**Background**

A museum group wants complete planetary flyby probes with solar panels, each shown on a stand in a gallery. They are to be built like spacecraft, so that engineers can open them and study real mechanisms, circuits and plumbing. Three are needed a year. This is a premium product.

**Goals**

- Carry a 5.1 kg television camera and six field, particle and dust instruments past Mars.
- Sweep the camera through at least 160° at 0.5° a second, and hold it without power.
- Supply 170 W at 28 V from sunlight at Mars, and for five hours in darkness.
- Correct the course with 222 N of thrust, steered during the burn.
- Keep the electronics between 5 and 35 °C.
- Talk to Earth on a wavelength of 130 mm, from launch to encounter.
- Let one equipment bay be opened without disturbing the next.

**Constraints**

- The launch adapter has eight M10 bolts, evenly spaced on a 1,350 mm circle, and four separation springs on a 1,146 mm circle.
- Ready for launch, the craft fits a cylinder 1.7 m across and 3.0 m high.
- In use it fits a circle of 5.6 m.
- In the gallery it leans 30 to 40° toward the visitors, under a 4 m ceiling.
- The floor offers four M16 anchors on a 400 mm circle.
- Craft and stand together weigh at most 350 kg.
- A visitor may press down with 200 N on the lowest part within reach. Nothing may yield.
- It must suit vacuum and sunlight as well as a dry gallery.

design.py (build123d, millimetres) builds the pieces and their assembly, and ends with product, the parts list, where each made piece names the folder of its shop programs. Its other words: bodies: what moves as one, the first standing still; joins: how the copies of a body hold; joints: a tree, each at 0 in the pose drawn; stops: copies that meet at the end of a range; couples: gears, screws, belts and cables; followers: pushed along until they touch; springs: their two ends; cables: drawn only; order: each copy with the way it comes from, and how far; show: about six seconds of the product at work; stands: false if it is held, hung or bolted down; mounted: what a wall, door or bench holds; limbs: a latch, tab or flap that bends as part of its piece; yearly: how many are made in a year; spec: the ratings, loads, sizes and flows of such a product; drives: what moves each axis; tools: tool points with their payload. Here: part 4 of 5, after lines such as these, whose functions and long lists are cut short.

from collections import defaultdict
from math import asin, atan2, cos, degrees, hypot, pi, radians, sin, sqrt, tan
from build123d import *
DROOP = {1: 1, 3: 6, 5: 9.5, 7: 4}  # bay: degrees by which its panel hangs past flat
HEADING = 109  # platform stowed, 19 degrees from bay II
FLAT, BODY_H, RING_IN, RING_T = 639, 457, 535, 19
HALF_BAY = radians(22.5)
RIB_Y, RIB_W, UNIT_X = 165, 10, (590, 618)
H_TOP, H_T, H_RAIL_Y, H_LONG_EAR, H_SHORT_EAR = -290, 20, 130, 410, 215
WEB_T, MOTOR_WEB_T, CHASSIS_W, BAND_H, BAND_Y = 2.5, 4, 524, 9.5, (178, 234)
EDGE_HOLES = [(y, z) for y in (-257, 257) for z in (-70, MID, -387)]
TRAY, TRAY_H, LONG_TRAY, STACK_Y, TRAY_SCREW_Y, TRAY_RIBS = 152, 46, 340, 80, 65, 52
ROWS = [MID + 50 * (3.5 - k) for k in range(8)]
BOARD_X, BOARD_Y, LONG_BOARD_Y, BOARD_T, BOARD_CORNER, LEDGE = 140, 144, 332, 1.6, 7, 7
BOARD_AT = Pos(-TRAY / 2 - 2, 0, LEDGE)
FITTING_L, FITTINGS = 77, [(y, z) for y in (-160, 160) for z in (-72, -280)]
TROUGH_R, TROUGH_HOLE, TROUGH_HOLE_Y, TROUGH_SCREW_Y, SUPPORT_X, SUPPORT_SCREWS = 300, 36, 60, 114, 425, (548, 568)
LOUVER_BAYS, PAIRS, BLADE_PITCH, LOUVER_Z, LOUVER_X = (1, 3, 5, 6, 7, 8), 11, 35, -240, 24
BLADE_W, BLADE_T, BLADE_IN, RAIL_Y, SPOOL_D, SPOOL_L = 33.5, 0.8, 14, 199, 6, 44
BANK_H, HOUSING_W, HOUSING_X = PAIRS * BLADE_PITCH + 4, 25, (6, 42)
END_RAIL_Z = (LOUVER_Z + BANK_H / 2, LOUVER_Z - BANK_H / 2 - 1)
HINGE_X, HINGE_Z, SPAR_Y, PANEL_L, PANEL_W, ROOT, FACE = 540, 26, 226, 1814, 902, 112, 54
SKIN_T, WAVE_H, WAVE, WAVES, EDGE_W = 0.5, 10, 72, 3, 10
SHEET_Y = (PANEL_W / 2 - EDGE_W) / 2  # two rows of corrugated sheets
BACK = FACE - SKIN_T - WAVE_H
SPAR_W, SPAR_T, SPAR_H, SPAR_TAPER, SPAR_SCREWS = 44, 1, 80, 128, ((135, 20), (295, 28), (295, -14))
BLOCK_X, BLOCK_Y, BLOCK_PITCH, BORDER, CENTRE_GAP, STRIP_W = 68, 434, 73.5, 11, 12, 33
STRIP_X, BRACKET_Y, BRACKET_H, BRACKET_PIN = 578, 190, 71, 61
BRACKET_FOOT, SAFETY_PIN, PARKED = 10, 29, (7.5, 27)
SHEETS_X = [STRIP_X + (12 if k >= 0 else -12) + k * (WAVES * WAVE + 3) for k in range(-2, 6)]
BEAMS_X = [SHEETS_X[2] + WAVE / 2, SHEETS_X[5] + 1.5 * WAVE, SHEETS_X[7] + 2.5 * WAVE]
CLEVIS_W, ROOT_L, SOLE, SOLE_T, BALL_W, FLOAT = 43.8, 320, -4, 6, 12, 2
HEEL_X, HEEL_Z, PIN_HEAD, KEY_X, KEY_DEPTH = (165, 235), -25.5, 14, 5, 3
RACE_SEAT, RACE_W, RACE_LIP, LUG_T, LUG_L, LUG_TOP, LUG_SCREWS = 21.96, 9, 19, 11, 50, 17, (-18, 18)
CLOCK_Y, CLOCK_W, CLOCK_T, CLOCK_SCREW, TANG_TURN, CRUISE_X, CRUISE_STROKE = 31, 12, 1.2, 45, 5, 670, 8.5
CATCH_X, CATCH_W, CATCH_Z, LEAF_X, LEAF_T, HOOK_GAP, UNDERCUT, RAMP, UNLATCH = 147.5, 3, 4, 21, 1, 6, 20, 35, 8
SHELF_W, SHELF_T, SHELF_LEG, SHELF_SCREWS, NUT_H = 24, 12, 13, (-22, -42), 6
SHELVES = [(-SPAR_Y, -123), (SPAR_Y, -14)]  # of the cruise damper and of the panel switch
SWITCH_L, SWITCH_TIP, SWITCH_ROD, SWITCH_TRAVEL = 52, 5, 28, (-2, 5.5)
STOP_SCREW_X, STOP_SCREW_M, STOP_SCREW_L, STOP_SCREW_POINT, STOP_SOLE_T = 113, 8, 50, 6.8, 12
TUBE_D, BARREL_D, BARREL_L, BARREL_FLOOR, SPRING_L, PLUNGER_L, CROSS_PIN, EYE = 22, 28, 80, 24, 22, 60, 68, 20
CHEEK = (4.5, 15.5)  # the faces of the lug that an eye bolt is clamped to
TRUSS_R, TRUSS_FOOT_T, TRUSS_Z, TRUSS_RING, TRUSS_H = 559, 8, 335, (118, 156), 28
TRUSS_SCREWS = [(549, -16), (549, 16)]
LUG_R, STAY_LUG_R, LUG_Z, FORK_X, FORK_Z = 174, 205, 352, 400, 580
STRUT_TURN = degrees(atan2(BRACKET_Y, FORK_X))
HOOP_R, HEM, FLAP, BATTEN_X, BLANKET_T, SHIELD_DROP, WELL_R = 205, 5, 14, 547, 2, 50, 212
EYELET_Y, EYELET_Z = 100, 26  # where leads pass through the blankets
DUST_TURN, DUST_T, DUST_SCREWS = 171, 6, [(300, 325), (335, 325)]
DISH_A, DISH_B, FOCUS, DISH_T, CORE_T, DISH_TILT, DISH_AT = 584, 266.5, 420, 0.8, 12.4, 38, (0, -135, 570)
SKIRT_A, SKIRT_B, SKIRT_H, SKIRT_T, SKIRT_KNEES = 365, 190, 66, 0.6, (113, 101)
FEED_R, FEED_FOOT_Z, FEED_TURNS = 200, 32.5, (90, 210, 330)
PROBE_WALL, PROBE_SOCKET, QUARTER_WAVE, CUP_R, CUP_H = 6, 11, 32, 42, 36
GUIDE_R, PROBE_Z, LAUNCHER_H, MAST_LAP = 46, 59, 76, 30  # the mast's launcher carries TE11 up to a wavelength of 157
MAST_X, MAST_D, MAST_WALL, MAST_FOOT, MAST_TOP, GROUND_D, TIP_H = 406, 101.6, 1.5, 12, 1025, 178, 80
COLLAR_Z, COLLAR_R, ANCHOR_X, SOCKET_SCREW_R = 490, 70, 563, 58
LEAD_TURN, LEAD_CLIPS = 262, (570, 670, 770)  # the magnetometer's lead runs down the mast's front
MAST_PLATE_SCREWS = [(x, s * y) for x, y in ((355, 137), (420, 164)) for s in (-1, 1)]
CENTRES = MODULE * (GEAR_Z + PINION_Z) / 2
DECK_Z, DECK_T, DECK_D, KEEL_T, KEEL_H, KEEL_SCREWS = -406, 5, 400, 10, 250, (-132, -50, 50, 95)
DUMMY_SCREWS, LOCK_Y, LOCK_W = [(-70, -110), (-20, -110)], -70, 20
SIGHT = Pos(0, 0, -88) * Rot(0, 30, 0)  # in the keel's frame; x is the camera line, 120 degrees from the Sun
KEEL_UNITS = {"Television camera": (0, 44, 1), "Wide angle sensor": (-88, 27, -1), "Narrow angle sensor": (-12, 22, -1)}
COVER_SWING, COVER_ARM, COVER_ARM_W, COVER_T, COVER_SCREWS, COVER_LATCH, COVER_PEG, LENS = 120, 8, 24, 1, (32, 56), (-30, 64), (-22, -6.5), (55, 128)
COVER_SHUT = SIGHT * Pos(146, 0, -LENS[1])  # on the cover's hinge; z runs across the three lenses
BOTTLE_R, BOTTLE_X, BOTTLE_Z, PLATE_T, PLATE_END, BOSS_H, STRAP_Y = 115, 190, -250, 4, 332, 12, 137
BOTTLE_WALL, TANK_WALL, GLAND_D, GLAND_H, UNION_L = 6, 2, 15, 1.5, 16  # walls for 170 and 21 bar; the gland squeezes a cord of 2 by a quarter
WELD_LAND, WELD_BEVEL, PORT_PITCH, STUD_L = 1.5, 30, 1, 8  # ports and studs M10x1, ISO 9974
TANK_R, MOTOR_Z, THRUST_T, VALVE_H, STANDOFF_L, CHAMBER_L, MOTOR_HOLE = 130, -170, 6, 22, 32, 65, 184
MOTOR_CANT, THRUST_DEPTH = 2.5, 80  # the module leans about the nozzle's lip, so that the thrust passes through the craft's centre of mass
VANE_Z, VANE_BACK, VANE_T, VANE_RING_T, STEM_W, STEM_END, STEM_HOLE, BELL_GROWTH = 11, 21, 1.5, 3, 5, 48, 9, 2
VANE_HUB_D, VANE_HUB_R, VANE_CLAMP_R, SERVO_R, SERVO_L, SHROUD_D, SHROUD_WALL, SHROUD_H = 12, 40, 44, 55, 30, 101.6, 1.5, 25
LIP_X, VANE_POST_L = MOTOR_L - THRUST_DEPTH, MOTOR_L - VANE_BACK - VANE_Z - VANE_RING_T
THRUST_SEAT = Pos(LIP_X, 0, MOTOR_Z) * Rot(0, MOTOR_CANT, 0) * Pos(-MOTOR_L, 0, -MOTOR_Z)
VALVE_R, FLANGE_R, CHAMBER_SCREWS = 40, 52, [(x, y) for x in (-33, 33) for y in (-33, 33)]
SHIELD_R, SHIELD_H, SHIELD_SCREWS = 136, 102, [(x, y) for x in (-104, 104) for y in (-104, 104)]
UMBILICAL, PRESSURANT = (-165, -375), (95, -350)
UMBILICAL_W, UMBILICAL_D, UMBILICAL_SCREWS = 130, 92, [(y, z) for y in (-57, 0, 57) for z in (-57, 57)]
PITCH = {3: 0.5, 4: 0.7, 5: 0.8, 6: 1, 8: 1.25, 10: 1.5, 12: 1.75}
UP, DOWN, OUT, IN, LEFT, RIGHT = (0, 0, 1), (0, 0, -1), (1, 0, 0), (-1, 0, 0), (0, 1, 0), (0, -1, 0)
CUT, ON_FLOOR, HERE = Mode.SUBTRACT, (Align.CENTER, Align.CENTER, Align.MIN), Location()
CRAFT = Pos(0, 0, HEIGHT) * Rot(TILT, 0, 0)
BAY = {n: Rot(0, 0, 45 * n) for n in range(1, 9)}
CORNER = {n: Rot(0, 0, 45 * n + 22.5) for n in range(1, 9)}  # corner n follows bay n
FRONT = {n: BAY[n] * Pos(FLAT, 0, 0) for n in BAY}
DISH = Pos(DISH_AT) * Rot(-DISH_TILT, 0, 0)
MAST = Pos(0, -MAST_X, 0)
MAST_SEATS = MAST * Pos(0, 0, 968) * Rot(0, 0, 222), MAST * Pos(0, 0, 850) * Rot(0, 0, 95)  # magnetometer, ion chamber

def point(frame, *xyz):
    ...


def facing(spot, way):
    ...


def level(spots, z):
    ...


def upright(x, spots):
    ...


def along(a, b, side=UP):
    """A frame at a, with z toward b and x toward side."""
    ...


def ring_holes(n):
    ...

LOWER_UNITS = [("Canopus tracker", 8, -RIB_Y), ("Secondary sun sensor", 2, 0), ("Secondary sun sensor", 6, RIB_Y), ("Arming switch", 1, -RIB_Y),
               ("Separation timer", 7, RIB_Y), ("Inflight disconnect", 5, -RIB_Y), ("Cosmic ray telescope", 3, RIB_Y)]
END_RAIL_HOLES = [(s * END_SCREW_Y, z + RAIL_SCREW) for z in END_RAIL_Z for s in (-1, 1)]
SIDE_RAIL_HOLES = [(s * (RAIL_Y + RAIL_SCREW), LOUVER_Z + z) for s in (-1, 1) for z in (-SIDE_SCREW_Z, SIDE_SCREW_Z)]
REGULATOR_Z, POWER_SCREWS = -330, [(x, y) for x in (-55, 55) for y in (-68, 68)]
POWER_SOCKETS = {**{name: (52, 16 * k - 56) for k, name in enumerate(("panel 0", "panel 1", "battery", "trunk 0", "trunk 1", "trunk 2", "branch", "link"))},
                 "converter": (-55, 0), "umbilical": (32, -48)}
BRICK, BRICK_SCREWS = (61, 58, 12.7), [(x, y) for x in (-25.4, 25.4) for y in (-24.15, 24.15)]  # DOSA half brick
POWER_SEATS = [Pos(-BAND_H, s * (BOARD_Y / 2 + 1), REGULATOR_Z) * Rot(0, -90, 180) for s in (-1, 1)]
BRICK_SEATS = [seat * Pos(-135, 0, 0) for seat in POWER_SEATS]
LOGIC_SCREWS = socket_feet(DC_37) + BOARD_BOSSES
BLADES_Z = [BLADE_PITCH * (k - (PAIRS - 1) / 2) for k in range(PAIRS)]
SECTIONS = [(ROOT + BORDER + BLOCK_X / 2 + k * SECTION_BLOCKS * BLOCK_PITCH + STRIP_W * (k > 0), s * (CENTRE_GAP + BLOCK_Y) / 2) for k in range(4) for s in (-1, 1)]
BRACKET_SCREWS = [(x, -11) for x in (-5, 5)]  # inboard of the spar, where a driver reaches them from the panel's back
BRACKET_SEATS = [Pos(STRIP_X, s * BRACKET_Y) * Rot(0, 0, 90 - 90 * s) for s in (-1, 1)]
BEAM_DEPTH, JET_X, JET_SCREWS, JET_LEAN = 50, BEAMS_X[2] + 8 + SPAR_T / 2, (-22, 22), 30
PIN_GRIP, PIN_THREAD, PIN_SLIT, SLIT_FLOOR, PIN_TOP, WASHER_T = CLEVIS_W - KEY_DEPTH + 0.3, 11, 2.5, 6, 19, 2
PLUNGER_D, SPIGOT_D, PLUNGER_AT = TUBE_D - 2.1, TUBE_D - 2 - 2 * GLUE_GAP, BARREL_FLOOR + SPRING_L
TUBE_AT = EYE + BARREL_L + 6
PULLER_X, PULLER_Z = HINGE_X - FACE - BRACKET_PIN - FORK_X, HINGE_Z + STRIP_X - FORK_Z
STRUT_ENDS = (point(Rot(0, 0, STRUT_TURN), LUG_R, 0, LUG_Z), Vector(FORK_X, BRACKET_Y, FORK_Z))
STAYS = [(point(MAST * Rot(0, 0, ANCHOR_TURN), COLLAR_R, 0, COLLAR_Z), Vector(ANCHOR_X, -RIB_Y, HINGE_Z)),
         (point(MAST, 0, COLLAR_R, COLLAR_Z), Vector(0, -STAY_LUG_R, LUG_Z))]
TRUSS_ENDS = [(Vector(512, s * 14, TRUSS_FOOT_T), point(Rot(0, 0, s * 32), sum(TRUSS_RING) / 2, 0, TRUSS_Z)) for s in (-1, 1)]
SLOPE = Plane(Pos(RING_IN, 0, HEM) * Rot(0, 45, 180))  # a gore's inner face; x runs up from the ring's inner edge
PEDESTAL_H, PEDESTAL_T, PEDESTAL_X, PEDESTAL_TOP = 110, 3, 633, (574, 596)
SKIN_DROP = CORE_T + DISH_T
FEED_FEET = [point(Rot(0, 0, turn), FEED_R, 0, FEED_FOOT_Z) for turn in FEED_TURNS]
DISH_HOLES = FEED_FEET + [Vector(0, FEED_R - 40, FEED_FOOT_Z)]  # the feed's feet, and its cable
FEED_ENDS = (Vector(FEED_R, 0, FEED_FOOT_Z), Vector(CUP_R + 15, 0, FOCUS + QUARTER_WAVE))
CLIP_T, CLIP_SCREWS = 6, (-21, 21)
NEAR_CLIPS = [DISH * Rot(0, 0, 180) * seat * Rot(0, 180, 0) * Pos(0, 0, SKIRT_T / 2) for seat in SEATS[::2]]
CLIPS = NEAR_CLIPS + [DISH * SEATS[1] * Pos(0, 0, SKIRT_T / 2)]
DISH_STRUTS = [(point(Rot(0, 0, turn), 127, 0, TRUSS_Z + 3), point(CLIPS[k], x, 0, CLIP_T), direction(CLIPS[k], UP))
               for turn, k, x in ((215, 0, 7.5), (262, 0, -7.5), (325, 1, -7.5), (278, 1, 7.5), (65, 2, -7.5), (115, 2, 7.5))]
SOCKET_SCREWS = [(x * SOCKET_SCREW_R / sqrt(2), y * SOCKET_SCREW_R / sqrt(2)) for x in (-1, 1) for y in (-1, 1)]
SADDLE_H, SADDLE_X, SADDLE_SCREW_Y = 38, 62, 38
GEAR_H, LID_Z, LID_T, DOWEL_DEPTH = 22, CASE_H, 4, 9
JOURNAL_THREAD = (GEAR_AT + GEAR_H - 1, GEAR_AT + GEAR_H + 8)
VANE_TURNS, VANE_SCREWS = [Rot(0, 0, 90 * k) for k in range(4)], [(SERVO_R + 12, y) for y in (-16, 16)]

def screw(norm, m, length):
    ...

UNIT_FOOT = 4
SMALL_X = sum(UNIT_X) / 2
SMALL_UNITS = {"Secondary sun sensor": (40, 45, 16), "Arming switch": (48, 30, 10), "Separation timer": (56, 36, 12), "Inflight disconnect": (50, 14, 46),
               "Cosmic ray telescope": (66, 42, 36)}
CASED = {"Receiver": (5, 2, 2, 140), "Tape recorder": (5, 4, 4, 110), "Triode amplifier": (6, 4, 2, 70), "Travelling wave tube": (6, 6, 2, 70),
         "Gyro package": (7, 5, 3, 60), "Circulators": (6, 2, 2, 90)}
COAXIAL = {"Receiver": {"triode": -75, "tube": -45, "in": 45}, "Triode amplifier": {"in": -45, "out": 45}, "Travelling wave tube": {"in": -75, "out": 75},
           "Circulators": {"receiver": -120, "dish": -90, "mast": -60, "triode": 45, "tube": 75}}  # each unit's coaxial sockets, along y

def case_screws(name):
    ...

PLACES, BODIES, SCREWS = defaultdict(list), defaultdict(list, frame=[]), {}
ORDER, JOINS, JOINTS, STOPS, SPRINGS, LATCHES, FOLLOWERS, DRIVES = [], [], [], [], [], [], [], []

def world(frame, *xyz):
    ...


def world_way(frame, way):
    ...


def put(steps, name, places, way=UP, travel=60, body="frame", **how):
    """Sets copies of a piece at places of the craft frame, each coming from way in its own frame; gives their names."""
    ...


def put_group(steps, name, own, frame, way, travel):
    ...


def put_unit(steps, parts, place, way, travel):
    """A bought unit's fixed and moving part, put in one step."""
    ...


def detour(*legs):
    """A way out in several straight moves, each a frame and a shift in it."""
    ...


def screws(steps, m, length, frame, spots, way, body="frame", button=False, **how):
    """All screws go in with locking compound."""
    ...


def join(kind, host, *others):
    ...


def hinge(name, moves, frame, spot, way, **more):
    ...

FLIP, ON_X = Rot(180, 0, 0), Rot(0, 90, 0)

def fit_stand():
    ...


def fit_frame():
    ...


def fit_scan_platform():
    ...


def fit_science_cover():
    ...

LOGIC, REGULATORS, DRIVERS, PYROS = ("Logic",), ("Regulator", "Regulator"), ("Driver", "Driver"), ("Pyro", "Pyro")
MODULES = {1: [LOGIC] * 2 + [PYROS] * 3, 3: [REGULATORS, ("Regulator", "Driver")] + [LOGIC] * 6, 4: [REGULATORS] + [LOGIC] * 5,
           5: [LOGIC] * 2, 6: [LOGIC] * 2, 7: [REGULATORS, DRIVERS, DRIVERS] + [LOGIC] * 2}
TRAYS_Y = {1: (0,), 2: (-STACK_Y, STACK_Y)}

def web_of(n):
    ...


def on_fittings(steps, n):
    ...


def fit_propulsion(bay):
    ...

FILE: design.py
def fit_bays():
    for n, front in FRONT.items():
        bay = []
        if n == 2:
            fit_propulsion(bay)
        elif n == 8:
            put(bay, "Regulator chassis", front)
            for seat, brick in zip(POWER_SEATS, BRICK_SEATS):
                put(bay, "Bus converter", front * brick)
                screws(bay, 3, 20, front * brick, level(BRICK_SCREWS, BRICK[2]), UP)
                put(bay, "Power board", front * seat)
                screws(bay, 3, 6, front * seat, level(POWER_SCREWS, BOARD_T), UP, button=True)
            seat = on_fittings(bay, n)
            put(bay, "Battery", seat, IN)
            screws(bay, 6, 16, seat, upright(-THRUST_T, FITTINGS), IN, button=True)
        else:
            put(ORDER, "Harness support", BAY[n] * Pos(0, 0, RING_T - BODY_H), OUT, 230)
            screws(ORDER, 4, 10, BAY[n], [(x, 0, RING_T - BODY_H + 2) for x in SUPPORT_SCREWS], UP, button=True)
            put(bay, "Chassis", front)
            holes = []
            for row, z in zip(MODULES[n], ROWS):
                reach = TRAY_SCREW_Y + STACK_Y * (row == LOGIC)
                holes += [(WEB_T, y + s * reach, z) for y in TRAYS_Y[len(row)] for s in (-1, 1)]
            for name in [name for name in CASED if CASED[name][0] == n]:
                put(bay, name, front, IN)
                holes += [(WEB_T, y, z) for _, y, z in case_screws(name)]
            for row, z in reversed(list(zip(MODULES[n], ROWS))):
                for kind, y in zip(row, TRAYS_Y[len(row)]):
                    spot = front * Pos(0, y, z - TRAY_H / 2)
                    module = put(bay, "Long tray" if row == LOGIC else "Module tray", spot, IN, 160)
                    join("glue", module, put(bay, kind + " board", spot * BOARD_AT))  # tray and board are changed as one module
                    if row == LOGIC:
                        screws(bay, 3, 8, spot * BOARD_AT, level(LOGIC_SCREWS, BOARD_T), UP, button=True)
            screws(bay, 4, 10, front, holes, OUT, button=True)
        put_group(ORDER, f"bay {n}", bay, front, OUT, 400)
        screws(ORDER, 4, 10, front, upright(web_of(n), EDGE_HOLES + ring_holes(n)), OUT, button=True)
    put(ORDER, "Side shield", FRONT[4] * Pos(WEB_T, 0, LOUVER_Z), OUT)
    screws(ORDER, 3, 6, FRONT[4], upright(WEB_T + 0.5, SIDE_RAIL_HOLES), OUT, button=True)
    put(ORDER, "Motor shield", FRONT[2] * Pos(MOTOR_WEB_T + SHIELD_H + 0.5, 0, MOTOR_Z) * Rot(0, -90, 0), DOWN, 120)
    screws(ORDER, 3, 5, FRONT[2] * Pos(0, 0, MOTOR_Z), upright(MOTOR_WEB_T + 1, SHIELD_SCREWS), OUT, button=True)
    put(ORDER, "Umbilical", FRONT[2] * Pos(MOTOR_WEB_T, *UMBILICAL), OUT)
    screws(ORDER, 3, 8, FRONT[2] * Pos(MOTOR_WEB_T, *UMBILICAL), upright(UNIT_FOOT, UMBILICAL_SCREWS), OUT)

def fit_louvers():
    for n in LOUVER_BAYS:
        front, middle, rack = FRONT[n], FRONT[n] * Pos(0, 0, LOUVER_Z), []
        housing = put(rack, "Louver housing", middle)
        join("weld", housing, *[put(rack, f"Louver {end} rail", front * Pos(0, 0, z), way) for end, z, way in zip(("top", "end"), END_RAIL_Z, (UP, DOWN))])
        rows = []
        for k, z in enumerate(BLADES_Z, 1):
            name, axle = f"louver {n}{chr(96 + k)}", middle * Pos(LOUVER_X, 0, z)
            coil = put([], "Bimetal spiral", axle)
            spool = put([], "Louver spool", axle * Rot(90, 0, 0), body=name)
            blades = put([], "Louver blade", [axle, axle * Rot(0, 0, 180)], body=name)
            join("glue", spool, *blades)
            join("glue", housing, coil)
            SPRINGS.append({"copy": coil, "from": ["frame", world(axle, HOUSING_X[1] - 1.6 - LOUVER_X, 0, -7)], "to": [name, world(axle, 0, 0, 0.5 - SPOOL_D / 2)]})
            hinge(name, name, axle, (0, 0, 0), LEFT, range=[0, 90], holds_by="load")
            rows.append((coil, spool, *blades))
        coils, spools, *rotors = [{"put": list(names), "from": world_way(front, way), "travel": 50} for names, way in zip(zip(*rows), (IN, LEFT, LEFT, RIGHT))]
        put_group(ORDER, f"louver bank {n}", rack + [coils, spools], front, OUT, 60)  # through the open back, each spiral is set to shut at 13 C and bonded
        screws(ORDER, 3, 6, front, upright(WEB_T + 1, END_RAIL_HOLES), OUT, button=True)
        ORDER.extend(rotors)
        rail = put(ORDER, "Louver left rail", middle * Pos(0, RAIL_Y, 0), LEFT, 10)
        put(ORDER, "Louver right rail", middle * Pos(0, -RAIL_Y, 0), RIGHT, 10)
        STOPS.extend({"joint": joint["name"], "at": end, "between": [row[2], rail]} for joint, row in zip(JOINTS[-PAIRS:], rows) for end in joint["range"])
        screws(ORDER, 3, 6, front, upright(WEB_T + 1, SIDE_RAIL_HOLES), OUT, button=True)


def fit_truss():
    truss = []
    ring = put(truss, "Truss ring", Pos(0, 0, TRUSS_Z))
    hoop = put(truss, "Blanket hoop", Pos(0, 0, TRUSS_Z), DOWN)
    bracket = put(truss, "Dust bracket", Rot(0, 0, DUST_TURN))
    join("weld", ring, hoop, bracket)
    join("weld", hoop, bracket)
    for n in DROOP:
        tubes = put(truss, "Truss tube", [CORNER[n] * along(a, b) for a, b in TRUSS_ENDS], DOWN)
        join("weld", ring, *tubes)
        join("weld", put(truss, "Truss foot", CORNER[n], DOWN), *tubes)
    names = ("Left outer", "Left inner", "Right outer", "Right inner", "Right rear", "Left rear")
    struts = [put(truss, name + " strut", along(a, b)) for name, (a, b, _) in zip(names, DISH_STRUTS)]
    join("weld", ring, *struts)
    for k, place in enumerate(CLIPS):
        join("weld", put(truss, "Dish clip", place, DOWN), *struts[2 * k:2 * k + 2])
    put_group(ORDER, "truss", truss, HERE, UP, 200)
    screws(ORDER, 5, 20, HERE, [point(CORNER[n], x, y, TRUSS_FOOT_T) for n in DROOP for x, y in TRUSS_SCREWS], UP)
    put(ORDER, "Mast plate", BAY[6], OUT, 0.1)
    screws(ORDER, 4, 12, BAY[6], level(MAST_PLATE_SCREWS, MAST_FOOT / 2), UP)
    foot, seat = [], MAST * Pos(0, 0, MAST_FOOT / 2)
    put(foot, "Mast socket", seat)
    put(foot, "Antenna probe", MAST * facing((0, MAST_D / 2, MAST_FOOT + PROBE_Z), LEFT))
    put_group(ORDER, "mast foot", foot, HERE, UP, 60)
    screws(ORDER, 4, 12, MAST, level(SOCKET_SCREWS, MAST_FOOT), UP)


def fit_blankets():
    under = Pos(0, 0, -BODY_H) * FLIP
    for side, name in ((HERE, "Upper gore"), (under, "Lower gore")):
        gores = [put(ORDER, "Mast gore" if (n, name) == (6, "Upper gore") else name, side * BAY[n], (1, 0, 0.1 if name == "Upper gore" else 1), 40) for n in BAY]
        for k, one in enumerate(gores):
            join("sew", one, gores[k - 1])
        if name == "Upper gore":
            join("glue", "Blanket hoop-1", *gores)  # the flaps hold by glued-on hook-and-loop tape and the seams are laced
        put(ORDER, "Blanket batten", [side * turn * Pos(BATTEN_X, 0, BLANKET_T) for turn in BAY.values()], UP, 20)
        screws(ORDER, 3, 10, side, [point(turn, BATTEN_X, s * RIB_Y, BLANKET_T + 1.5) for turn in BAY.values() for s in (-1, 1)], UP, button=True)
    blanket = put(ORDER, "Lower blanket", under * Pos(0, 0, SHIELD_DROP + BLANKET_T), UP, 300)
    join("sew", blanket, *gores)
    for n in (7, 4):  # under bays I and IV
        join("sew", gores[n - 1], put(ORDER, "Blanket patch", under * BAY[n] * SLOPE.offset(BLANKET_T).location, UP, 20))
    join("glue", blanket, put(ORDER, "Well rim", Pos(0, 0, -BODY_H - SHIELD_DROP - 2 * BLANKET_T), DOWN, 300))


def fit_sensors():
    upper = [("Absorptivity standard", 1), ("Sensor pedestal", 2), ("Plasma probe", 3), ("Radiation detector", 4), ("Sensor pedestal", 6)]
    for name, place in [(name, BAY[n]) for name, n in upper] + [(name, BAY[n] * Pos(0, y, -BODY_H) * FLIP) for name, n, y in LOWER_UNITS]:
        put(ORDER, name, place)
        foot, length = (PEDESTAL_T, 8) if name == "Sensor pedestal" else (UNIT_FOOT, 12)
        screws(ORDER, 4, length, place, [(x, 0, foot) for x in UNIT_X], UP)
    seats = [("Sun sensor", BAY[n] * Pos(sum(PEDESTAL_TOP) / 2, 0, PEDESTAL_H)) for n in (2, 6)] + [("Earth detector", BAY[6] * Pos(PEDESTAL_X, 0, 30) * ON_X)]
    for name, seat in seats:
        put(ORDER, name, seat)
        screws(ORDER, 3, 8, seat, [(0, s * 28, UNIT_FOOT) for s in (-1, 1)], UP)
    put(ORDER, "Dust detector", Rot(0, 0, DUST_TURN), LEFT, 20)
    screws(ORDER, 4, 10, Rot(0, 0, DUST_TURN), [(x, UNIT_FOOT, z) for x, z in DUST_SCREWS], LEFT)


def damper(steps, frame, kind):
    """Barrel, spring, greased plunger and cross pin, on z = 0 of frame."""
    shell = put(steps, kind + " barrel", frame)
    put(steps, kind + " spring", frame * Pos(0, 0, BARREL_FLOOR))
    ram = put(steps, kind + " plunger", frame * Pos(0, 0, PLUNGER_AT))
    join("press", shell, put(steps, "Cross pin", frame * facing((0, -BARREL_D / 2, CROSS_PIN), LEFT), UP, 30))
    return ram


def strut_damper(steps, frame):
    ram = damper(steps, frame * Pos(0, 0, EYE), "Damper")
    put(steps, "Eye bolt", frame, DOWN, 14)
    return ram


def fit_launch_dampers():
    for n in DROOP:
        for s in (-1, 1):
            a, b = [Vector(v.X, s * v.Y, v.Z) for v in STRUT_ENDS]
            strut, eye = [], BAY[n] * along(a, b, DOWN)
            ram = strut_damper(strut, eye)
            head = []
            tube = put(head, "Launch strut", BAY[n] * along(b, a, OUT))
            join("weld", tube, put(head, "Left puller fork" if s > 0 else "Puller fork", BAY[n] * Pos(b), OUT))
            put_group(strut, f"strut head {n} {s}", head, eye, UP, 40)
            join("glue", tube, ram)
            put(strut, "Pin puller", BAY[n] * Pos(b) * Pos(PULLER_X, s * CHEEK[1], PULLER_Z) * Rot(-90 * s, 0, 90), UP, 14)
            put(strut, "Safety screw", BAY[n] * Pos(b) * facing((PARKED[0], -s * CHEEK[1], PARKED[1]), (0, -s, 0)), UP, 32)
            put_group(ORDER, f"launch damper {n} {s}", strut, eye, UP, 60)
            how = {"path": detour((eye, (0, -24, 0)), (BAY[n], (600, 0, 0)))} if s > 0 else {}
            screws(ORDER, 8, 20, eye, [(0, -s * CHEEK[0], 0)], (0, -s, 0), button=True, **how)


def fit_dish():
    dish, feed = [], []
    back = put(dish, "Dish skin", DISH * Pos(0, 0, -SKIN_DROP))
    join("weld", back, *[put(dish, "Dish skirt", DISH * Rot(0, 0, turn), DOWN) for turn in (0, 180)])
    core = put(dish, "Dish core", DISH)
    face = put(dish, "Dish skin", DISH)
    join("glue", core, back, face)
    cup = put(feed, "Feed cup", DISH * Pos(0, 0, FOCUS + QUARTER_WAVE))
    for turn, spot in zip(FEED_TURNS, FEED_FEET):
        leg = put(feed, "Feed strut", DISH * Rot(0, 0, turn) * along(*FEED_ENDS), DOWN)
        foot = put(feed, "Feed foot", DISH * Pos(spot), DOWN)
        join("weld", leg, cup, foot)
        join("glue", core, foot)
    put(feed, "Turnstile", DISH * Pos(0, 0, FOCUS + QUARTER_WAVE), DOWN)
    put_group(dish, "feed", feed, DISH, UP, 60)
    put_group(ORDER, "dish", dish, DISH, UP, 300)
    for clip in CLIPS:
        how = {} if clip in NEAR_CLIPS else {"path": detour((clip, (0, 0, -40)), (HERE, (0, 0, -40)), (HERE, (900, 0, 0)))}
        screws(ORDER, 4, 6, clip, [(x, 0, -SKIRT_T) for x in CLIP_SCREWS], DOWN, button=True, **how)


def fit_mast():
    whole = []
    tube = put(whole, "Mast", MAST * Pos(0, 0, MAST_FOOT / 2 + LAUNCHER_H))
    plane = put(whole, "Ground plane", MAST * Pos(0, 0, MAST_TOP))
    join("weld", plane, tube, *put(whole, "Tip fin", [MAST * Pos(0, 0, MAST_TOP + 2) * turn for turn in VANE_TURNS]))
    high, low = MAST_SEATS
    shade = put(whole, "Sun shade", high * Pos(0, 0, 22 + SADDLE_H / 2) * Rot(0, 0, -222), DOWN, 1100)
    saddles = [put(whole, "Mast saddle", place, DOWN, 1100) for place in (high * Pos(0, 0, 22), high * Pos(0, 0, -22))]
    join("glue", saddles[0], shade)
    join("glue", tube, *saddles, put(whole, "Chamber saddle", low, DOWN, 900), put(whole, "Mast collar", MAST * Pos(0, 0, COLLAR_Z), DOWN, 550), "Mast socket-1")
    join("glue", tube, *put(whole, "Lead clip", [MAST * Pos(0, 0, z) * Rot(0, 0, LEAD_TURN) for z in LEAD_CLIPS], OUT))
    put_group(ORDER, "mast", whole, HERE, UP, 200)
    put(ORDER, "Stay anchor", Pos(ANCHOR_X, -RIB_Y, 0))
    screws(ORDER, 4, 16, HERE, [(x, -RIB_Y, 8) for x in UNIT_X], UP)
    for name, (a, b) in zip(("Long stay", "Short stay"), STAYS):
        strut, eye = [], along(a, b, DOWN)
        far = eye * Pos(0, 0, (b - a).length) * Rot(0, 180, 0)
        ram = strut_damper(strut, eye)
        pipe = put(strut, name, eye * Pos(0, 0, TUBE_AT))
        join("glue", pipe, ram, put(strut, "Damper plug", far * Pos(0, 0, EYE), DOWN))
        put(strut, "Eye bolt", far, DOWN, 14)
        side, away = -1 if name == "Short stay" else 1, [(eye, (0, 100, 0)), (HERE, (0, -500, 0))]
        put_group(ORDER, name.lower(), strut, eye, *((IN, 700) if side < 0 else (LEFT, 30)))
        screws(ORDER, 8, 20, eye, [(0, CHEEK[0], 0)], LEFT, button=True, **({"path": detour(*away)} if side < 0 else {}))
        screws(ORDER, 8, 20, far, [(0, side * CHEEK[0], 0)], (0, side, 0), button=True)


def fit_mast_sensors():
    for name, seat, zs in zip(("Magnetometer", "Ion chamber"), MAST_SEATS, ((-22, 22), (0,))):
        put(ORDER, name, seat * Pos(SADDLE_X, 0, 0), OUT)
        screws(ORDER, 4, 12, seat, [(SADDLE_X + UNIT_FOOT, s * SADDLE_SCREW_Y, z) for s in (-1, 1) for z in zs], OUT)


def stop_screw(steps, fitting, droop, body):
    """Carries the spar that has no damper, and keeps the load off the switch. It is set to meet the switch's shelf as the damper bottoms."""
    tip = (SHELVES[1][1] - HINGE_Z + (STOP_SCREW_X + STOP_SCREW_POINT / 2) * sin(droop)) / cos(droop)
    name = put(steps, "Stop screw", fitting * Pos(STOP_SCREW_X, 0, tip + STOP_SCREW_L), UP, STOP_SCREW_L, body)
    put(steps, "Stop nut", fitting * Pos(STOP_SCREW_X, 0, SOLE) * FLIP, UP, 40, body)
    return name


def fit_panel(n, k):
    name, line, sheet = f"panel {n}", BAY[n] * Pos(HINGE_X, 0, HINGE_Z), []
    frame, droop = line * Rot(0, DROOP[n], 0), radians(DROOP[n])
    for s in (-1, 1):
        eye, lug_steps = line * Pos(0, s * SPAR_Y, 0), []
        lug = put(lug_steps, "Hinge lug", eye)
        join("press", lug, put_unit(lug_steps, [("Hinge race", "frame"), ("Hinge ball", name)], eye * Rot(-90, 0, 0), UP, 20)[0])
        put_group(ORDER, f"hinge lug {n} {s}", lug_steps, HERE, UP, 12)
        screws(ORDER, 5, 55, eye, [(x, 0, LUG_TOP) for x in LUG_SCREWS], UP)

    # Damper and switch each stand between two nuts, which set the panel's angle and the switching point
    def tip(y, r):
        return BAY[n] * Pos(CRUISE_X, y, HINGE_Z + r + (SOLE - r - (CRUISE_X - HINGE_X) * sin(droop)) / cos(droop))

    foot, button, cruise, sensor = tip(-SPAR_Y, PLUNGER_D / 2) * Pos(0, 0, -PLUNGER_AT - PLUNGER_L), tip(SPAR_Y, 3), [], []
    ram = damper(cruise, foot, "Cruise")
    leaf = put(cruise, "Latch leaf", foot, OUT, 40)
    put(cruise, "Damper stud", foot * Pos(0, 0, 12), DOWN, 14)
    put(cruise, "Lock nut", foot * Pos(0, 0, -LEAF_T) * FLIP)
    _, plunger = put_unit(sensor, [("Panel switch", "frame"), ("Switch plunger", f"switch {n}")], button, UP, 60)
    JOINTS.append({"name": f"switch {n}", "type": "slide", "on": "frame", "moves": f"switch {n}", "at": world(button, 0, 0, -12), "axis": world_way(button, UP),
                   "range": list(SWITCH_TRAVEL)})
    shelves = []
    for (y, top), title, own, nuts in zip(SHELVES, ("cruise damper", "panel switch"), (cruise, sensor), ("Lock nut", "Switch nut")):
        shelf, seat = FRONT[n] * Pos(0, y, top), BAY[n] * Pos(CRUISE_X, y, top)
        shelves.append(put(ORDER, "Cruise shelf", shelf, OUT))
        screws(ORDER, 5, 25, shelf, [(WEB_T + SHELF_LEG, 0, z) for z in SHELF_SCREWS], OUT, button=True)
        put(own, nuts, seat, DOWN)
        put_group(ORDER, f"{title} {n}", own, HERE, UP, 70)
        put(ORDER, nuts, seat * Pos(0, 0, -SHELF_T) * FLIP, UP, 40)

    skin = put(sheet, "Panel skin", frame, body=name)
    waves = put(sheet, "Corrugation", [frame * Pos(x, s * SHEET_Y, BACK) for x in SHEETS_X for s in (-1, 1)], DOWN, body=name)
    middle = frame * Pos(ROOT + PANEL_L / 2, 0, FACE - SKIN_T)
    edges = put(sheet, "Edge angle", [middle * Rot(0, 0, turn) * Pos(0, PANEL_W / 2, 0) * FLIP for turn in (0, 180)], body=name)
    ends = put(sheet, "End angle", [middle * Rot(0, 0, turn) * Pos(0, PANEL_L / 2, 0) * FLIP for turn in (90, 270)], body=name)
    inserts = put(sheet, "Bracket insert", [frame * seat * Pos(0, 0, BACK) for seat in BRACKET_SEATS], DOWN, body=name)
    join("glue", skin, *waves, *edges, *ends, *inserts)
    beams = [frame * Pos(x, 0, BACK) * Rot(0, 0, turn) for x, turn in zip(BEAMS_X, (0, 0, 180))]
    for beam, wave in zip(put(sheet, "Cross beam", beams, DOWN, body=name), (2, 5, 7)):
        join("glue", beam, *waves[2 * wave:2 * wave + 2])
    jets = frame * Pos(JET_X, 0, BACK - BEAM_DEPTH / 2) * ON_X
    put(sheet, "Gas jets", jets, UP, 20, name)
    screws(sheet, 4, 12, jets, [(0, y, UNIT_FOOT) for y in JET_SCREWS], UP, name)
    put(sheet, "Jet nut", [jets * Pos(0, y, -SPAR_T) * FLIP for y in JET_SCREWS], UP, 20, name)
    fittings = []
    for s in (-1, 1):
        place, girder = frame * Pos(0, s * SPAR_Y, 0), []
        spar = put(girder, "Spar", place, body=name)
        fittings.append(put(girder, "Floating fitting" if s > 0 else "Root fitting", place, UP, 60, name))
        if s > 0:
            STOPS.append({"joint": name, "at": 0, "between": [stop_screw(girder, place, droop, name), shelves[1]]})
        for side in (-1, 1):
            screws(girder, 4, 6, place, [(x, side * (SPAR_W / 2 + SPAR_T), z) for x, z in SPAR_SCREWS], (0, side, 0), name, True)
        join("glue", spar, fittings[-1], inserts[s > 0], *waves[s > 0::2])
        put_group(sheet, f"spar {n} {s}", girder, frame, DOWN, 80)
    join("glue", skin, *put(sheet, "Cell section", [frame * Pos(x, y, FACE) for x, y in SECTIONS], UP, 10, name))
    brackets = put(sheet, "Panel bracket", [frame * seat * Pos(0, 0, FACE) for seat in BRACKET_SEATS], body=name)
    screws(sheet, 4, 20, frame, [point(seat, x, y, BACK) for seat in BRACKET_SEATS for x, y in BRACKET_SCREWS], DOWN, name)
    raised = {"at": world(line, 0, 0, 0), "axis": world_way(line, RIGHT), "angle": 20}  # it is hung raised, and swung down onto its stops
    ORDER.extend([{"group": name, "steps": sheet}, {"put": ["@" + name], "turn": raised, "from": world_way(frame, (1, 0, 1)), "travel": 120}])
    pins = [frame * Pos(0, s * (SPAR_Y + CLEVIS_W / 2 - KEY_DEPTH), 0) * Rot(-90 * s, 0, 0) for s in (-1, 1)]
    put(ORDER, "Hinge pin", pins, UP, 58, name)
    put(ORDER, "Hinge washer", [pin * Pos(0, 0, -PIN_GRIP) * FLIP for pin in pins], UP, 14, name)
    put(ORDER, "Hinge nut", [pin * Pos(0, 0, -PIN_GRIP - WASHER_T) * FLIP for pin in pins], UP, 14, name)
    coil = line * Pos(0, -SPAR_Y - CLOCK_Y, 0)
    spring = put(ORDER, "Clock spring", coil, RIGHT, 14)
    screws(ORDER, 4, 8, coil, [(CLOCK_SCREW, 0, CLOCK_T - HINGE_Z)], UP)
    SPRINGS.append({"copy": spring, "from": ["frame", world(coil, CLOCK_SCREW, 0, CLOCK_T / 2 - HINGE_Z)], "to": [name, world(coil, -5.5, 0, 0)]})
    hinge(name, name, line, (0, -SPAR_Y, 0), RIGHT, range=[0, 90 + DROOP[n]], after={f"latch {n}": UNLATCH})
    STOPS.extend([{"joint": name, "at": 0, "between": [fittings[0], ram]}, {"joint": name, "at": 90 + DROOP[n], "between": [brackets[0], f"Puller fork-{k + 1}"]}])
    FOLLOWERS.append({"joint": f"switch {n}", "between": [plunger, fittings[1]], "toward": 1})
    LATCHES.append({"name": f"latch {n}", "of": leaf, "box": [[0, -7, 10], [30, 7, 155]], "at": world(foot, LEAF_X, 0, 10), "axis": world_way(foot, LEFT), "range": [0, UNLATCH]})


# ---------------------------------------------------------------- harness and gas lines
# Leads end in plugs, and are laced to troughs, supports and struts; plugs and lacing are left out

CABLES, RISER_X, JUMPER_X, DECKHEAD = [], SUPPORT_X + 12, FLAT - TRAY - 24, -32
LEAD, COAX, HOSE, PIPE = "dark grey plastic", "white plastic", "#e4e2d8 plastic", "stainless steel"


def run(frame, *spots):
    return [point(frame, *spot) for spot in spots]


def cable(d, corners, body="frame", carried=0, finish=LEAD):
    """Straight runs with round bends; the first corners, as many as carried, move with the body."""
    ways = [(b - a).normalized() for a, b in zip(corners, corners[1:])]
    knots = [(0, corners[0], ways[0])]
    for k, (before, after) in enumerate(zip(ways, ways[1:]), 1):
        reach = max(3.2 * d * tan(radians(before.get_angle(after)) / 2), 2)
        knots += [(k, corners[k] - before * reach, before), (k, corners[k] + after * reach, after)]
    knots.append((len(ways), corners[-1], ways[-1]))
    CABLES.append({"d": d, "finish": finish, "through": [[body if k < carried else "frame", world(HERE, *spot), world_way(HERE, way)] for k, spot, way in knots]})


def unit_socket(name, y=0):
    _, first, _, depth = CASED[name]
    return FLAT - depth - 8, y, ROWS[first] + TRAY_H / 2 - 8


def sockets(n):
    """A bay's sockets in its own frame, row by row: "Logic 1", "Logic 2", and so on, then its cased units."""
    spots, count = {}, defaultdict(int)
    for row, z in zip(MODULES[n], ROWS):
        for kind, y in zip(row, TRAYS_Y[len(row)]):
            count[kind] += 1
            spots[f"{kind} {count[kind]}"] = FLAT - TRAY + 4, y, z - TRAY_H / 2 + LEDGE + BOARD_T + 4
    return {**spots, **{name: unit_socket(name) for name in sorted(CASED, key=CASED.get) if CASED[name][0] == n}}


def coaxial(name, port):
    return unit_socket(name, COAXIAL[name][port])


def power_socket(k, name):
    return tuple(point(Pos(FLAT, 0, 0) * POWER_SEATS[k], *POWER_SOCKETS[name], BOARD_T + 4))


def riser(n, y, *spots):
    """A lead that ends under a hole of trough n, and the place on the ring where it comes up."""
    return run(BAY[n], *spots, (TROUGH_R, y, DECKHEAD)), n + y / (2 * TROUGH_R * tan(HALF_BAY))


def plug(n, name):
    x, y, z = sockets(n)[name]
    climb = [(RISER_X, y / 4, DECKHEAD - 20)] if z < ROWS[1] else []
    return riser(n, y / STACK_Y * TROUGH_HOLE_Y, (x, y, z), (RISER_X, y, z), *climb)


def coaxial_plug(name, port):
    x, y, z = coaxial(name, port)
    return riser(CASED[name][0], y / abs(y) * TROUGH_HOLE_Y, (x, y, z), (RISER_X + 10, y, z), (RISER_X + 10, y, DECKHEAD))


def power_plug(k, name):
    """Its cable passes under the battery, and climbs behind it."""
    x, y, z = power_socket(k, name)
    return riser(8, (2 * k - 1) * TROUGH_HOLE_Y, (x, y, z), (RISER_X - 25, y, z), (RISER_X - 25, y, DECKHEAD))


def jumper(d, n, a, b, x=JUMPER_X, **how):
    cable(d, run(BAY[n], a, (x, *a[1:]), (x, *b[1:]), b), **how)


def harness(d, start, end, **how):
    """A cable from one lead to another, the shorter way round the trough, in a lane of its own."""
    (first, a), (last, b), lane = start, end, len(CABLES)
    shift, z = 5.5 * (lane % 7 - 3), 7 + 5.5 * (lane // 7 % 4)
    turn = (b - a + 4) % 8 - 4
    passed = sorted((k for k in range(-5, 14) if min(a, a + turn) + 0.01 < k + 0.5 < max(a, a + turn) - 0.01), reverse=turn < 0)
    corner = lambda k: point(Rot(0, 0, 45 * k + 22.5), (TROUGH_R + shift) / cos(HALF_BAY), 0, z)
    port = lambda lead, p: corner(p - 0.5) if p % 1 == 0.5 else Vector(lead[-1].X, lead[-1].Y, z)
    cable(d, [*first, port(first, a), *map(corner, passed), port(last, b), *last[::-1]], **how)


def from_above(n, *spots):
    return [*spots, point(CORNER[n], TROUGH_R / cos(HALF_BAY), 0, 70)], n + 0.5


def through_truss(n, frame, *spots):
    return from_above(n, *spots, *run(frame, (100, 0, TRUSS_Z + TRUSS_H + 22), (100, 0, 220)))


def through_eyelet(n, *spots):
    return run(BAY[n], *spots, (MAST_X, EYELET_Y, EYELET_Z)), n + 0.5


def from_below(n, y, *spots):
    """The lead of a unit under the lower ring; in bay II it passes the tank."""
    x, z = 260 if n == 2 else RISER_X, -BODY_H - EYELET_Z
    inside, port = riser(n, -TROUGH_HOLE_Y, (532, -EYELET_Y, z), (x, -EYELET_Y, z), (x, -TROUGH_HOLE_Y, -BODY_H + 60), (x, -TROUGH_HOLE_Y, DECKHEAD))
    return run(BAY[n] * Pos(0, y, -BODY_H) * FLIP, *spots) + inside, port


def wire_power():
    for k, brick in enumerate(BRICK_SEATS):
        jumper(5, 8, power_socket(k, "converter"), tuple(point(Pos(FLAT, 0, 0) * brick, 0, 0, BRICK[2] + 8)), FLAT - 54)
        jumper(6, 8, power_socket(k, "battery"), (FLAT - FITTING_L - 116, 100 * k - 50, -283), SUPPORT_X)
    jumper(6, 8, power_socket(0, "link"), power_socket(1, "link"), FLAT - 54)
    for k, n in enumerate(MODULES):
        names, spots = zip(*sockets(n).items())
        harness(6, power_plug(k % 2, f"trunk {k // 2}"), plug(n, names[0]))
        for pair in zip(spots, spots[1:]):
            jumper(3.5, n, *pair)
    for d, dz, x, end in ((6, -12, 232, power_plug(1, "umbilical")), (6, -3, 240, power_plug(0, "umbilical")), (4, 6, 248, plug(4, "Logic 2"))):
        y, z = UMBILICAL[0], UMBILICAL[1] + dz
        harness(d, riser(2, -TROUGH_HOLE_Y, (FLAT + MOTOR_WEB_T, y, z), (560, y, z), (x, -40, z), (x, -40, DECKHEAD)), end)


def wire_underside():
    ends = [(7, "Logic 2"), (7, "Logic 1"), (7, "Logic 1"), (1, "Pyro 1"), (1, "Pyro 6"), (4, "Logic 3"), (3, "Logic 6")]
    for (name, n, y), end in zip(LOWER_UNITS, ends):
        side, x = (-22, 560) if name == "Canopus tracker" else (28, SMALL_X - SMALL_UNITS[name][0] / 2)
        lead = from_below(n, y, (x, side, 10), (548, side, 10))
        if n == end[0]:
            cable(3, lead[0][:-2] + plug(*end)[0][1::-1])
        else:
            harness(3, lead, plug(*end))
        if name == "Arming switch":  # its feed; the lead above is the pyro boards' only supply
            harness(3, from_below(n, y, (x, side + 12, 10), (548, side + 12, 10)), power_plug(1, "branch"))


def wire_panels():
    for k, n in enumerate(DROOP):
        frame, z = BAY[n] * Pos(HINGE_X, 0, HINGE_Z) * Rot(0, DROOP[n], 0), BACK - BEAM_DEPTH / 2

        def over_hinge(y, high, *spots):
            return run(frame, *spots, (40, y, high + 4)) + run(BAY[n], (HINGE_X - 30, y, high)), (n - 2) % 8 + 1.5

        along_panel = lambda s: [(JET_X, s * 6, z), (JET_X - 30, s * 6, z), (JET_X - 120, s * 6 - 160, z), (ROOT + 40, s * 6 - 160, z)]
        how = {"body": f"panel {n}", "carried": 5}
        harness(6, over_hinge(-182, 15, (STRIP_X, 0, FACE), (STRIP_X, 0, z), (STRIP_X - 140, -140, z), (ROOT + 40, -140, z)), power_plug(k % 2, f"panel {k // 2}"), **how)
        for j, (x, y) in enumerate(SECTIONS):
            s, lane = y / abs(y), (0.5, 0.5, 1.4, 2.3)[j // 2]
            cable(0.9, run(frame * Pos(0, 0, FACE + 0.55), (x, s * CENTRE_GAP / 2, 0), (x, s * lane, 0), (STRIP_X + (1 if j > 1 else -1), s * lane, 0)), finish="white plastic", **how)
        harness(3, over_hinge(-188, 18, *along_panel(1)), plug(7, f"Driver {k + 1}"), **how)
        gas = riser(4 if n in (3, 5) else 8, 0, (PLATE_END + 48, 0, H_TOP + 42), (400, 0, H_TOP + 42), (400, 0, DECKHEAD))
        harness(4, over_hinge(-188, 12, *along_panel(-1)), gas, finish=HOSE, **how)  # PTFE hose 4 x 2.5: with both leads it takes 0.3 N m to fold
        x, tail = FLAT + 7, PLACES["Panel switch"][k].position.Z - SWITCH_TIP - SWITCH_L
        loop = upright(CRUISE_X, [(SPAR_Y, tail), (SPAR_Y, tail - 14), (SPAR_Y - 20, tail - 14), (SPAR_Y - 20, -22)])
        harness(3, through_eyelet(n, *loop, (x, 185, -22), (x, 185, 10), (545, 185, 10), (540, EYELET_Y, EYELET_Z)), plug(4, "Logic 4"))
        for s in (-1, 1):
            x, y, top = FORK_X + PULLER_X, s * (BRACKET_Y + CHEEK[1] + 14), FORK_Z + PULLER_Z + 36
            lead = run(BAY[n], (x, y, top), (x, y, top + 16), (x - 30, y, top + 16), (FORK_X - 25, s * (BRACKET_Y + 6), FORK_Z - 24))
            lead += [point(BAY[n] * Rot(0, 0, s * (STRUT_TURN + turn)), r, 0, z) for turn, r, z in ((4, 260, 440), (0, LUG_R + 8, TRUSS_Z + TRUSS_H + 22))]
            harness(3, through_truss(n if s > 0 else (n - 2) % 8 + 1, BAY[n] * Rot(0, 0, s * (STRUT_TURN - 20)), *lead), plug(1, f"Pyro {k + 1}"))


def wire_platform():
    keel = Rot(0, 0, HEADING) * Pos(0, 0, DECK_Z - DECK_T)
    above, shut, (x, z) = 170 - DECK_Z + DECK_T, keel * COVER_SHUT, COVER_LATCH
    lead = run(shut, (x, 19, z - 36), (x, 19, z - 52), (-72, 12, z - 52), (-72, 12, 190)) + run(keel, (30, 14, -14), (3.2, 0, -14), (3.2, 0, above - 15))
    harness(3, from_above(1, *lead), plug(1, "Pyro 5"), body="platform", carried=6)
    lead = run(keel * SIGHT, (-21, 55, 36)) + run(keel, (-1.6, 55, -22), (-1.6, 0, -22), (-1.6, 0, above))
    harness(6, from_above(2, *lead), plug(3, "Logic 1"), body="platform", carried=3)
    for name, y, back in (("Narrow angle sensor", -20, 20), ("Wide angle sensor", -28, 15)):
        z = KEEL_UNITS[name][0]
        cable(3, run(keel * SIGHT, (-7, 28, 36)) + run(keel, (12, 28, -22), (12, y, -22)) + run(keel * SIGHT, (-5, y, z), (back, y, z)), "platform", 5)
    for s, top, k in ((1, 76, 0), (-1, 36, 1)):
        harness(4, from_above(2 + k, *run(Pos(s * CENTRES, 0, LID_Z + LID_T), (0, 0, top), (0, 0, top + 25))), plug(3, "Driver 1"))
    z = DECK_Z + 28.5
    harness(3, from_above(6, *run(HERE, (36, LOCK_Y, z), (55, LOCK_Y, z), (55, -160, z), (0, -215, z), (0, -215, 70))), plug(1, "Pyro 5"))

def wire_propulsion():
    plate, reach, x = Pos(FLAT, 0, 0) * THRUST_SEAT, VANE_POST_L + VANE_RING_T - THRUST_DEPTH, FLAT - 22
    seat = BAY[2] * plate * Pos(VANE_POST_L + VANE_RING_T, 0, MOTOR_Z) * ON_X
    for k, turn in enumerate(VANE_TURNS):
        s = 1 if k < 2 else -1
        lead = run(seat * turn, (SERVO_R + SERVO_L, 0, VANE_Z), (108, 0, VANE_Z), (108, 0, -25), (80, 0, -60), (80, 0, x - FLAT - reach))
        inside, port = riser(2, s * TROUGH_HOLE_Y, *[(x, 100, MOTOR_Z - 80)] * (k == 0), (x, s * 100, DECKHEAD))
        harness(3, (lead + inside, port), plug(7, f"Driver {k + 1}"))
    for y, bank in ((-5, "Pyro 6"), (5, "Pyro 5")):  # the start and the stop squib
        lead = run(plate, *upright(VALVE_H - THRUST_T - 7, [(y, MOTOR_Z + sqrt(VALVE_R ** 2 - y * y)), (y, MOTOR_Z + 70)]))
        harness(3, riser(2, TROUGH_HOLE_Y, *lead, (lead[-1].X, TROUGH_HOLE_Y + y, DECKHEAD)), plug(1, bank))
    y, z = PRESSURANT
    lead = run(plate, *upright(-THRUST_T - 9, [(y + 22, z), (y + 45, z)]))
    harness(3, riser(2, TROUGH_HOLE_Y, *lead, (lead[-1].X, y + 45, DECKHEAD)), plug(1, "Pyro 6"))
    union = run(PLACES["Relief union"][0], (0, 0, UNION_L + 25), (0, 0, UNION_L))
    cable(4, run(BAY[2] * plate, (-THRUST_T - 143.8, y, z), (-THRUST_T - 200, y, z)) + union, finish=PIPE)
    for n in (4, 8):
        top = BOTTLE_Z + BOTTLE_R + BOSS_H + UNION_L
        cable(4, run(BAY[n], (BOTTLE_X, 0, top), (BOTTLE_X, 0, top + 22), (348, 0, top + 22), (348, 0, H_TOP + 62)), finish=PIPE)


def wire_sensors():
    harness(4, through_eyelet(1, (556, EYELET_Y, EYELET_Z)), plug(4, "Logic 5"))
    harness(4, through_eyelet(3, (566.7, EYELET_Y, EYELET_Z)), plug(3, "Logic 2"))
    harness(4, through_eyelet(4, (600, 62, EYELET_Z), (600, EYELET_Y, EYELET_Z)), plug(3, "Logic 3"))
    for n in (2, 6):
        harness(3, through_eyelet(n, (UNIT_X[0], 0, PEDESTAL_H), (UNIT_X[0], 0, EYELET_Z), (UNIT_X[0], EYELET_Y, EYELET_Z)), plug(7, "Logic 1"))
    harness(3, through_eyelet(6, (647, 21, EYELET_Z), (647, EYELET_Y, EYELET_Z)), plug(7, "Logic 2"))
    dust = Rot(0, 0, DUST_TURN) * Pos(0, 15, 0)
    harness(4, through_truss(3, dust, *run(dust, (350, 0, 335), (320, 0, 335), (200, 0, TRUSS_Z + TRUSS_H + 22))), plug(3, "Logic 4"))
    round_mast = lambda *spots: [point(MAST * Rot(0, 0, turn), r, 0, z) for turn, r, z in spots]
    clipped = [(LEAD_TURN, MAST_D / 2 + 5, z) for z in (LEAD_CLIPS[-1] + 25, LEAD_CLIPS[0] - 25)]
    for k, lead in ((5, [(222, 75, 926), (222, 75, 900), (LEAD_TURN, 62, 825), *clipped, (250, 64, 515), (215, 64, 465), (180, 64, 450), (150, 62, 440)]),
                    (6, [(95, 75, 836), (95, 75, 815), (120, 60, 770), (135, 60, 700), (135, 60, 440)])):
        harness(4, through_truss(5, BAY[6], *round_mast(*lead)), plug(3, f"Logic {k}"))


def wire_radio():
    for port, name in (("triode", "Triode amplifier"), ("tube", "Travelling wave tube")):
        harness(4, coaxial_plug("Receiver", port), coaxial_plug(name, "in"), finish=COAX)
        jumper(4, 6, coaxial(name, "out"), coaxial("Circulators", port), JUMPER_X + 20, finish=COAX)
    harness(4, coaxial_plug("Circulators", "receiver"), coaxial_plug("Receiver", "in"), finish=COAX)
    y, top = DISH_HOLES[-1].Y, FOCUS + QUARTER_WAVE + PROBE_WALL + PROBE_SOCKET
    feed = run(DISH, (0, 0, top), (0, 0, top + 15), (17, CUP_R + 35, top + 8), (17, y, 130), (0, y, 70), (0, y, -90))
    harness(4, from_above(5, *feed, Vector(0, feed[-1].Y, 220)), coaxial_plug("Circulators", "dish"), finish=COAX)
    probe = run(BAY[6], (TROUGH_R, 0, MAST_FOOT + PROBE_Z), (MAST_X - MAST_D / 2 - PROBE_SOCKET, 0, MAST_FOOT + PROBE_Z))
    cable(4, coaxial_plug("Circulators", "mast")[0][:-1] + run(BAY[6], (TROUGH_R, 0, DECKHEAD)) + probe, finish=COAX)


def lay_cables():
    for step in (wire_power, wire_underside, wire_panels, wire_platform, wire_propulsion, wire_sensors, wire_radio):
        step()


def fit_all():
    for step in (fit_frame, fit_scan_platform, fit_science_cover, fit_bays, fit_louvers, fit_truss, fit_blankets, fit_sensors, fit_mast, fit_dish, fit_mast_sensors,
                 fit_launch_dampers, fit_stand):
        step()
    for k, n in enumerate(DROOP):
        fit_panel(n, k)


def copies(name, piece=None):
    piece = screw(*SCREWS[name]) if piece is None else piece
    return [CRAFT * place * piece for place in PLACES[name]]


# ---------------------------------------------------------------- pieces

def made(material, finish, *names, **more):
    return {name: {"folder": name.lower().replace(" ", "_"), "material": material, "finish": finish, **more} for name in names}


def unit(bought, grams, finish="polished aluminium", **more):
    return {"bought": bought, "grams": grams, "finish": finish, **more}


def thread(male, m, start, end, pitch=None):
    return {"male": male, "d": m, "pitch": pitch or PITCH[m], "from": list(start), "to": list(end)}


def cased(name, bought, grams):
    return {name: unit(bought, grams, "gold", threads=[thread(False, 4, spot, (-10, *spot[1:])) for spot in case_screws(name)])}


AL, SHEET, STEEL, BRIGHT, BLACK, WHITE = "aluminium 6061-T6", "aluminium 5052-H32", "mild steel S235", "polished aluminium", "black paint", "white paint"
SCAN_MOTOR = "gear motor 28 V 3 W, 0.33 rpm, 1.6 N m, 2.6 N m peak, self-locking"
SCAN_POT, VANE_SERVO = "three-turn servo potentiometer 5 kOhm", "jet vane servo actuator 28 V 2 W, 0.05 N m, 0.1 N m peak, with potentiometer"
SPHERICAL, SWITCH = "spherical plain bearing 8 x 22 x 12", "plunger limit switch 28 V 1 A, barrel M12x1, stroke 7.5, trips at 1.5, 1.5 N"
PORT = [thread(True, 10, (0, 0, 0), (0, 0, -STUD_L), PORT_PITCH)]
PIECES = {
    **made(STEEL, BLACK, "Base plate", "Post", "Head plate", "Cradle beam", "Cradle arm", "Cradle horn", "Cradle spacer"),
    **made(AL, BRIGHT, "Launch foot", "Hinge lug", "Panel bracket", "Damper barrel", "Cruise barrel", "Damper plug", "Launch strut", "Long stay", "Short stay", "Puller fork",
           "Left puller fork", "Spring pad", "Cover arm", "Cover cup",
           "Cruise shelf", "Truss foot", "Truss tube", "Truss ring", "Dust bracket", "Dish clip", "Left outer strut", "Left inner strut", "Right outer strut",
           "Right inner strut", "Right rear strut", "Left rear strut", "Mast socket", "Mast", "Mast collar", "Stay anchor", "Ground plane", "Propulsion web"),
    **made(AL, "aluminium", "H frame", "Corner fitting", "Bracket insert", "Mast plate", "Bearing housing", "Support tube", "Torque tube", "Gear spacer", "Bearing keeper",
           "Actuator case", "Actuator lid", "Lock bracket", "Platform keel", "Dummy instrument", "Thrust plate", "Tank steady", "Vane post"),
    **made(AL, "black anodised aluminium", "Upper ring", "Lower ring", "Longeron", "Chassis", "Regulator chassis", "Module tray", "Long tray", "Platform deck",
           "Mast saddle", "Root fitting", "Floating fitting"),
    **made(AL, "hard anodised aluminium", "Damper plunger", "Cruise plunger"),
    **made(AL, WHITE, "Feed foot", "Feed strut", "Feed cup"),
    "Chamber saddle": {"folder": "mast_saddle", "material": AL, "finish": "anodised aluminium"},
    **made("aluminium 6061-T4", "aluminium", "Long brace", "Upper brace", "Lower brace"),
    **made("aluminium 6063-T6", "aluminium", "Louver housing"),
    **made("aluminium 6063-T6", WHITE, "Edge angle", "End angle"),
    **made(SHEET, BRIGHT, "Side shield", "Louver blade", "Louver top rail", "Louver end rail", "Louver left rail", "Louver right rail", "Well rim", "Sensor pedestal",
           "Sun shade", "Tip fin", "Science cover", "Motor shield"),
    **made(SHEET, "aluminium", "Cable trough", "Harness support", "Bottle plate", "Bottle strap", "Blanket hoop", "Dish skin", "Dish skirt"),
    **made(SHEET, WHITE, "Panel skin"),
    **made(SHEET, BLACK, "Corrugation", "Spar", "Cross beam", "Blanket batten"),
    **made("fabric", "black fabric", "Upper gore", "Mast gore"),
    **made("fabric", "#c4c6c8 fabric", "Lower gore", "Lower blanket", "Blanket patch"),
    **made("phenolic laminate", "#7a5a34 plastic", "Louver spool"),
    **made("silicone", "#a8402c rubber", "Actuator gasket"),
    **made("FR4", "#1f6b3a plastic", "Power board", "Regulator board", "Driver board", "Pyro board", "Logic board"),
    **made("stainless spring steel 301", "stainless steel", "Latch leaf", flexible=True),
    **made("stainless steel 303", "stainless steel", "Lower journal", "Scan pinion"),
    **made("stainless steel 303", "stainless steel", "Hinge pin", threads=[thread(True, 5, (0, 0, -PIN_GRIP), (0, 0, -PIN_GRIP - PIN_THREAD))]),
    **made("stainless steel 303", "stainless steel", "Upper journal", threads=[thread(True, 20, (0, 0, JOURNAL_THREAD[0]), (0, 0, JOURNAL_THREAD[1]), 1)]),
    **made("stainless steel 304", "stainless steel", "Thrust chamber", "Injector", "Nozzle", "Exit cone", "Vane ring", "Vane shroud", "Jet vane"),
    **made("phosphor bronze", "bronze", "Scan gear"),
    **made("titanium grade 2", "titanium", "Bottle half", "Tank half", "Outlet half", "Tank neck", "Outlet cover", "Standpipe", "Chamber standoff", "Tank trunnion"),
    **made("titanium grade 2", "titanium", "Tank boss", threads=[thread(False, 10, (0, 0, BOSS_H), (0, 0, -4), PORT_PITCH)]),
    **made("stainless steel 304", "stainless steel", "Damper spring", "Cruise spring"),
    **made(AL, "aluminium", "Upper motor fitting", "Lower motor fitting"),
    "Cross pin": {"bought": "ISO2338 4x28"},
    "Torque pin": {"bought": "ISO2338 4x8"},
    "Case dowel": {"bought": "ISO2338 4x32"},
    "Lid dowel": {"bought": "ISO2338 4x12"},
    "Stop pin": {"bought": "ISO2338 6x16"},
    "Cover pin": {"bought": "ISO2338 6x45"},
    "Spring peg": {"bought": "ISO2338 4x24"},
    "Set screw": {"bought": "ISO4026 M5x6"},
    "Vane set screw": {"bought": "ISO4026 M3x3"},
    "Safety screw": {"bought": "ISO4762 M5x30"},
    "Damper stud": {"bought": "ROD M12x70"},
    "Lock nut": {"bought": "ISO4035 M12"},
    "O ring": {"bought": "ORING 10x2", "material": "EPDM rubber"},
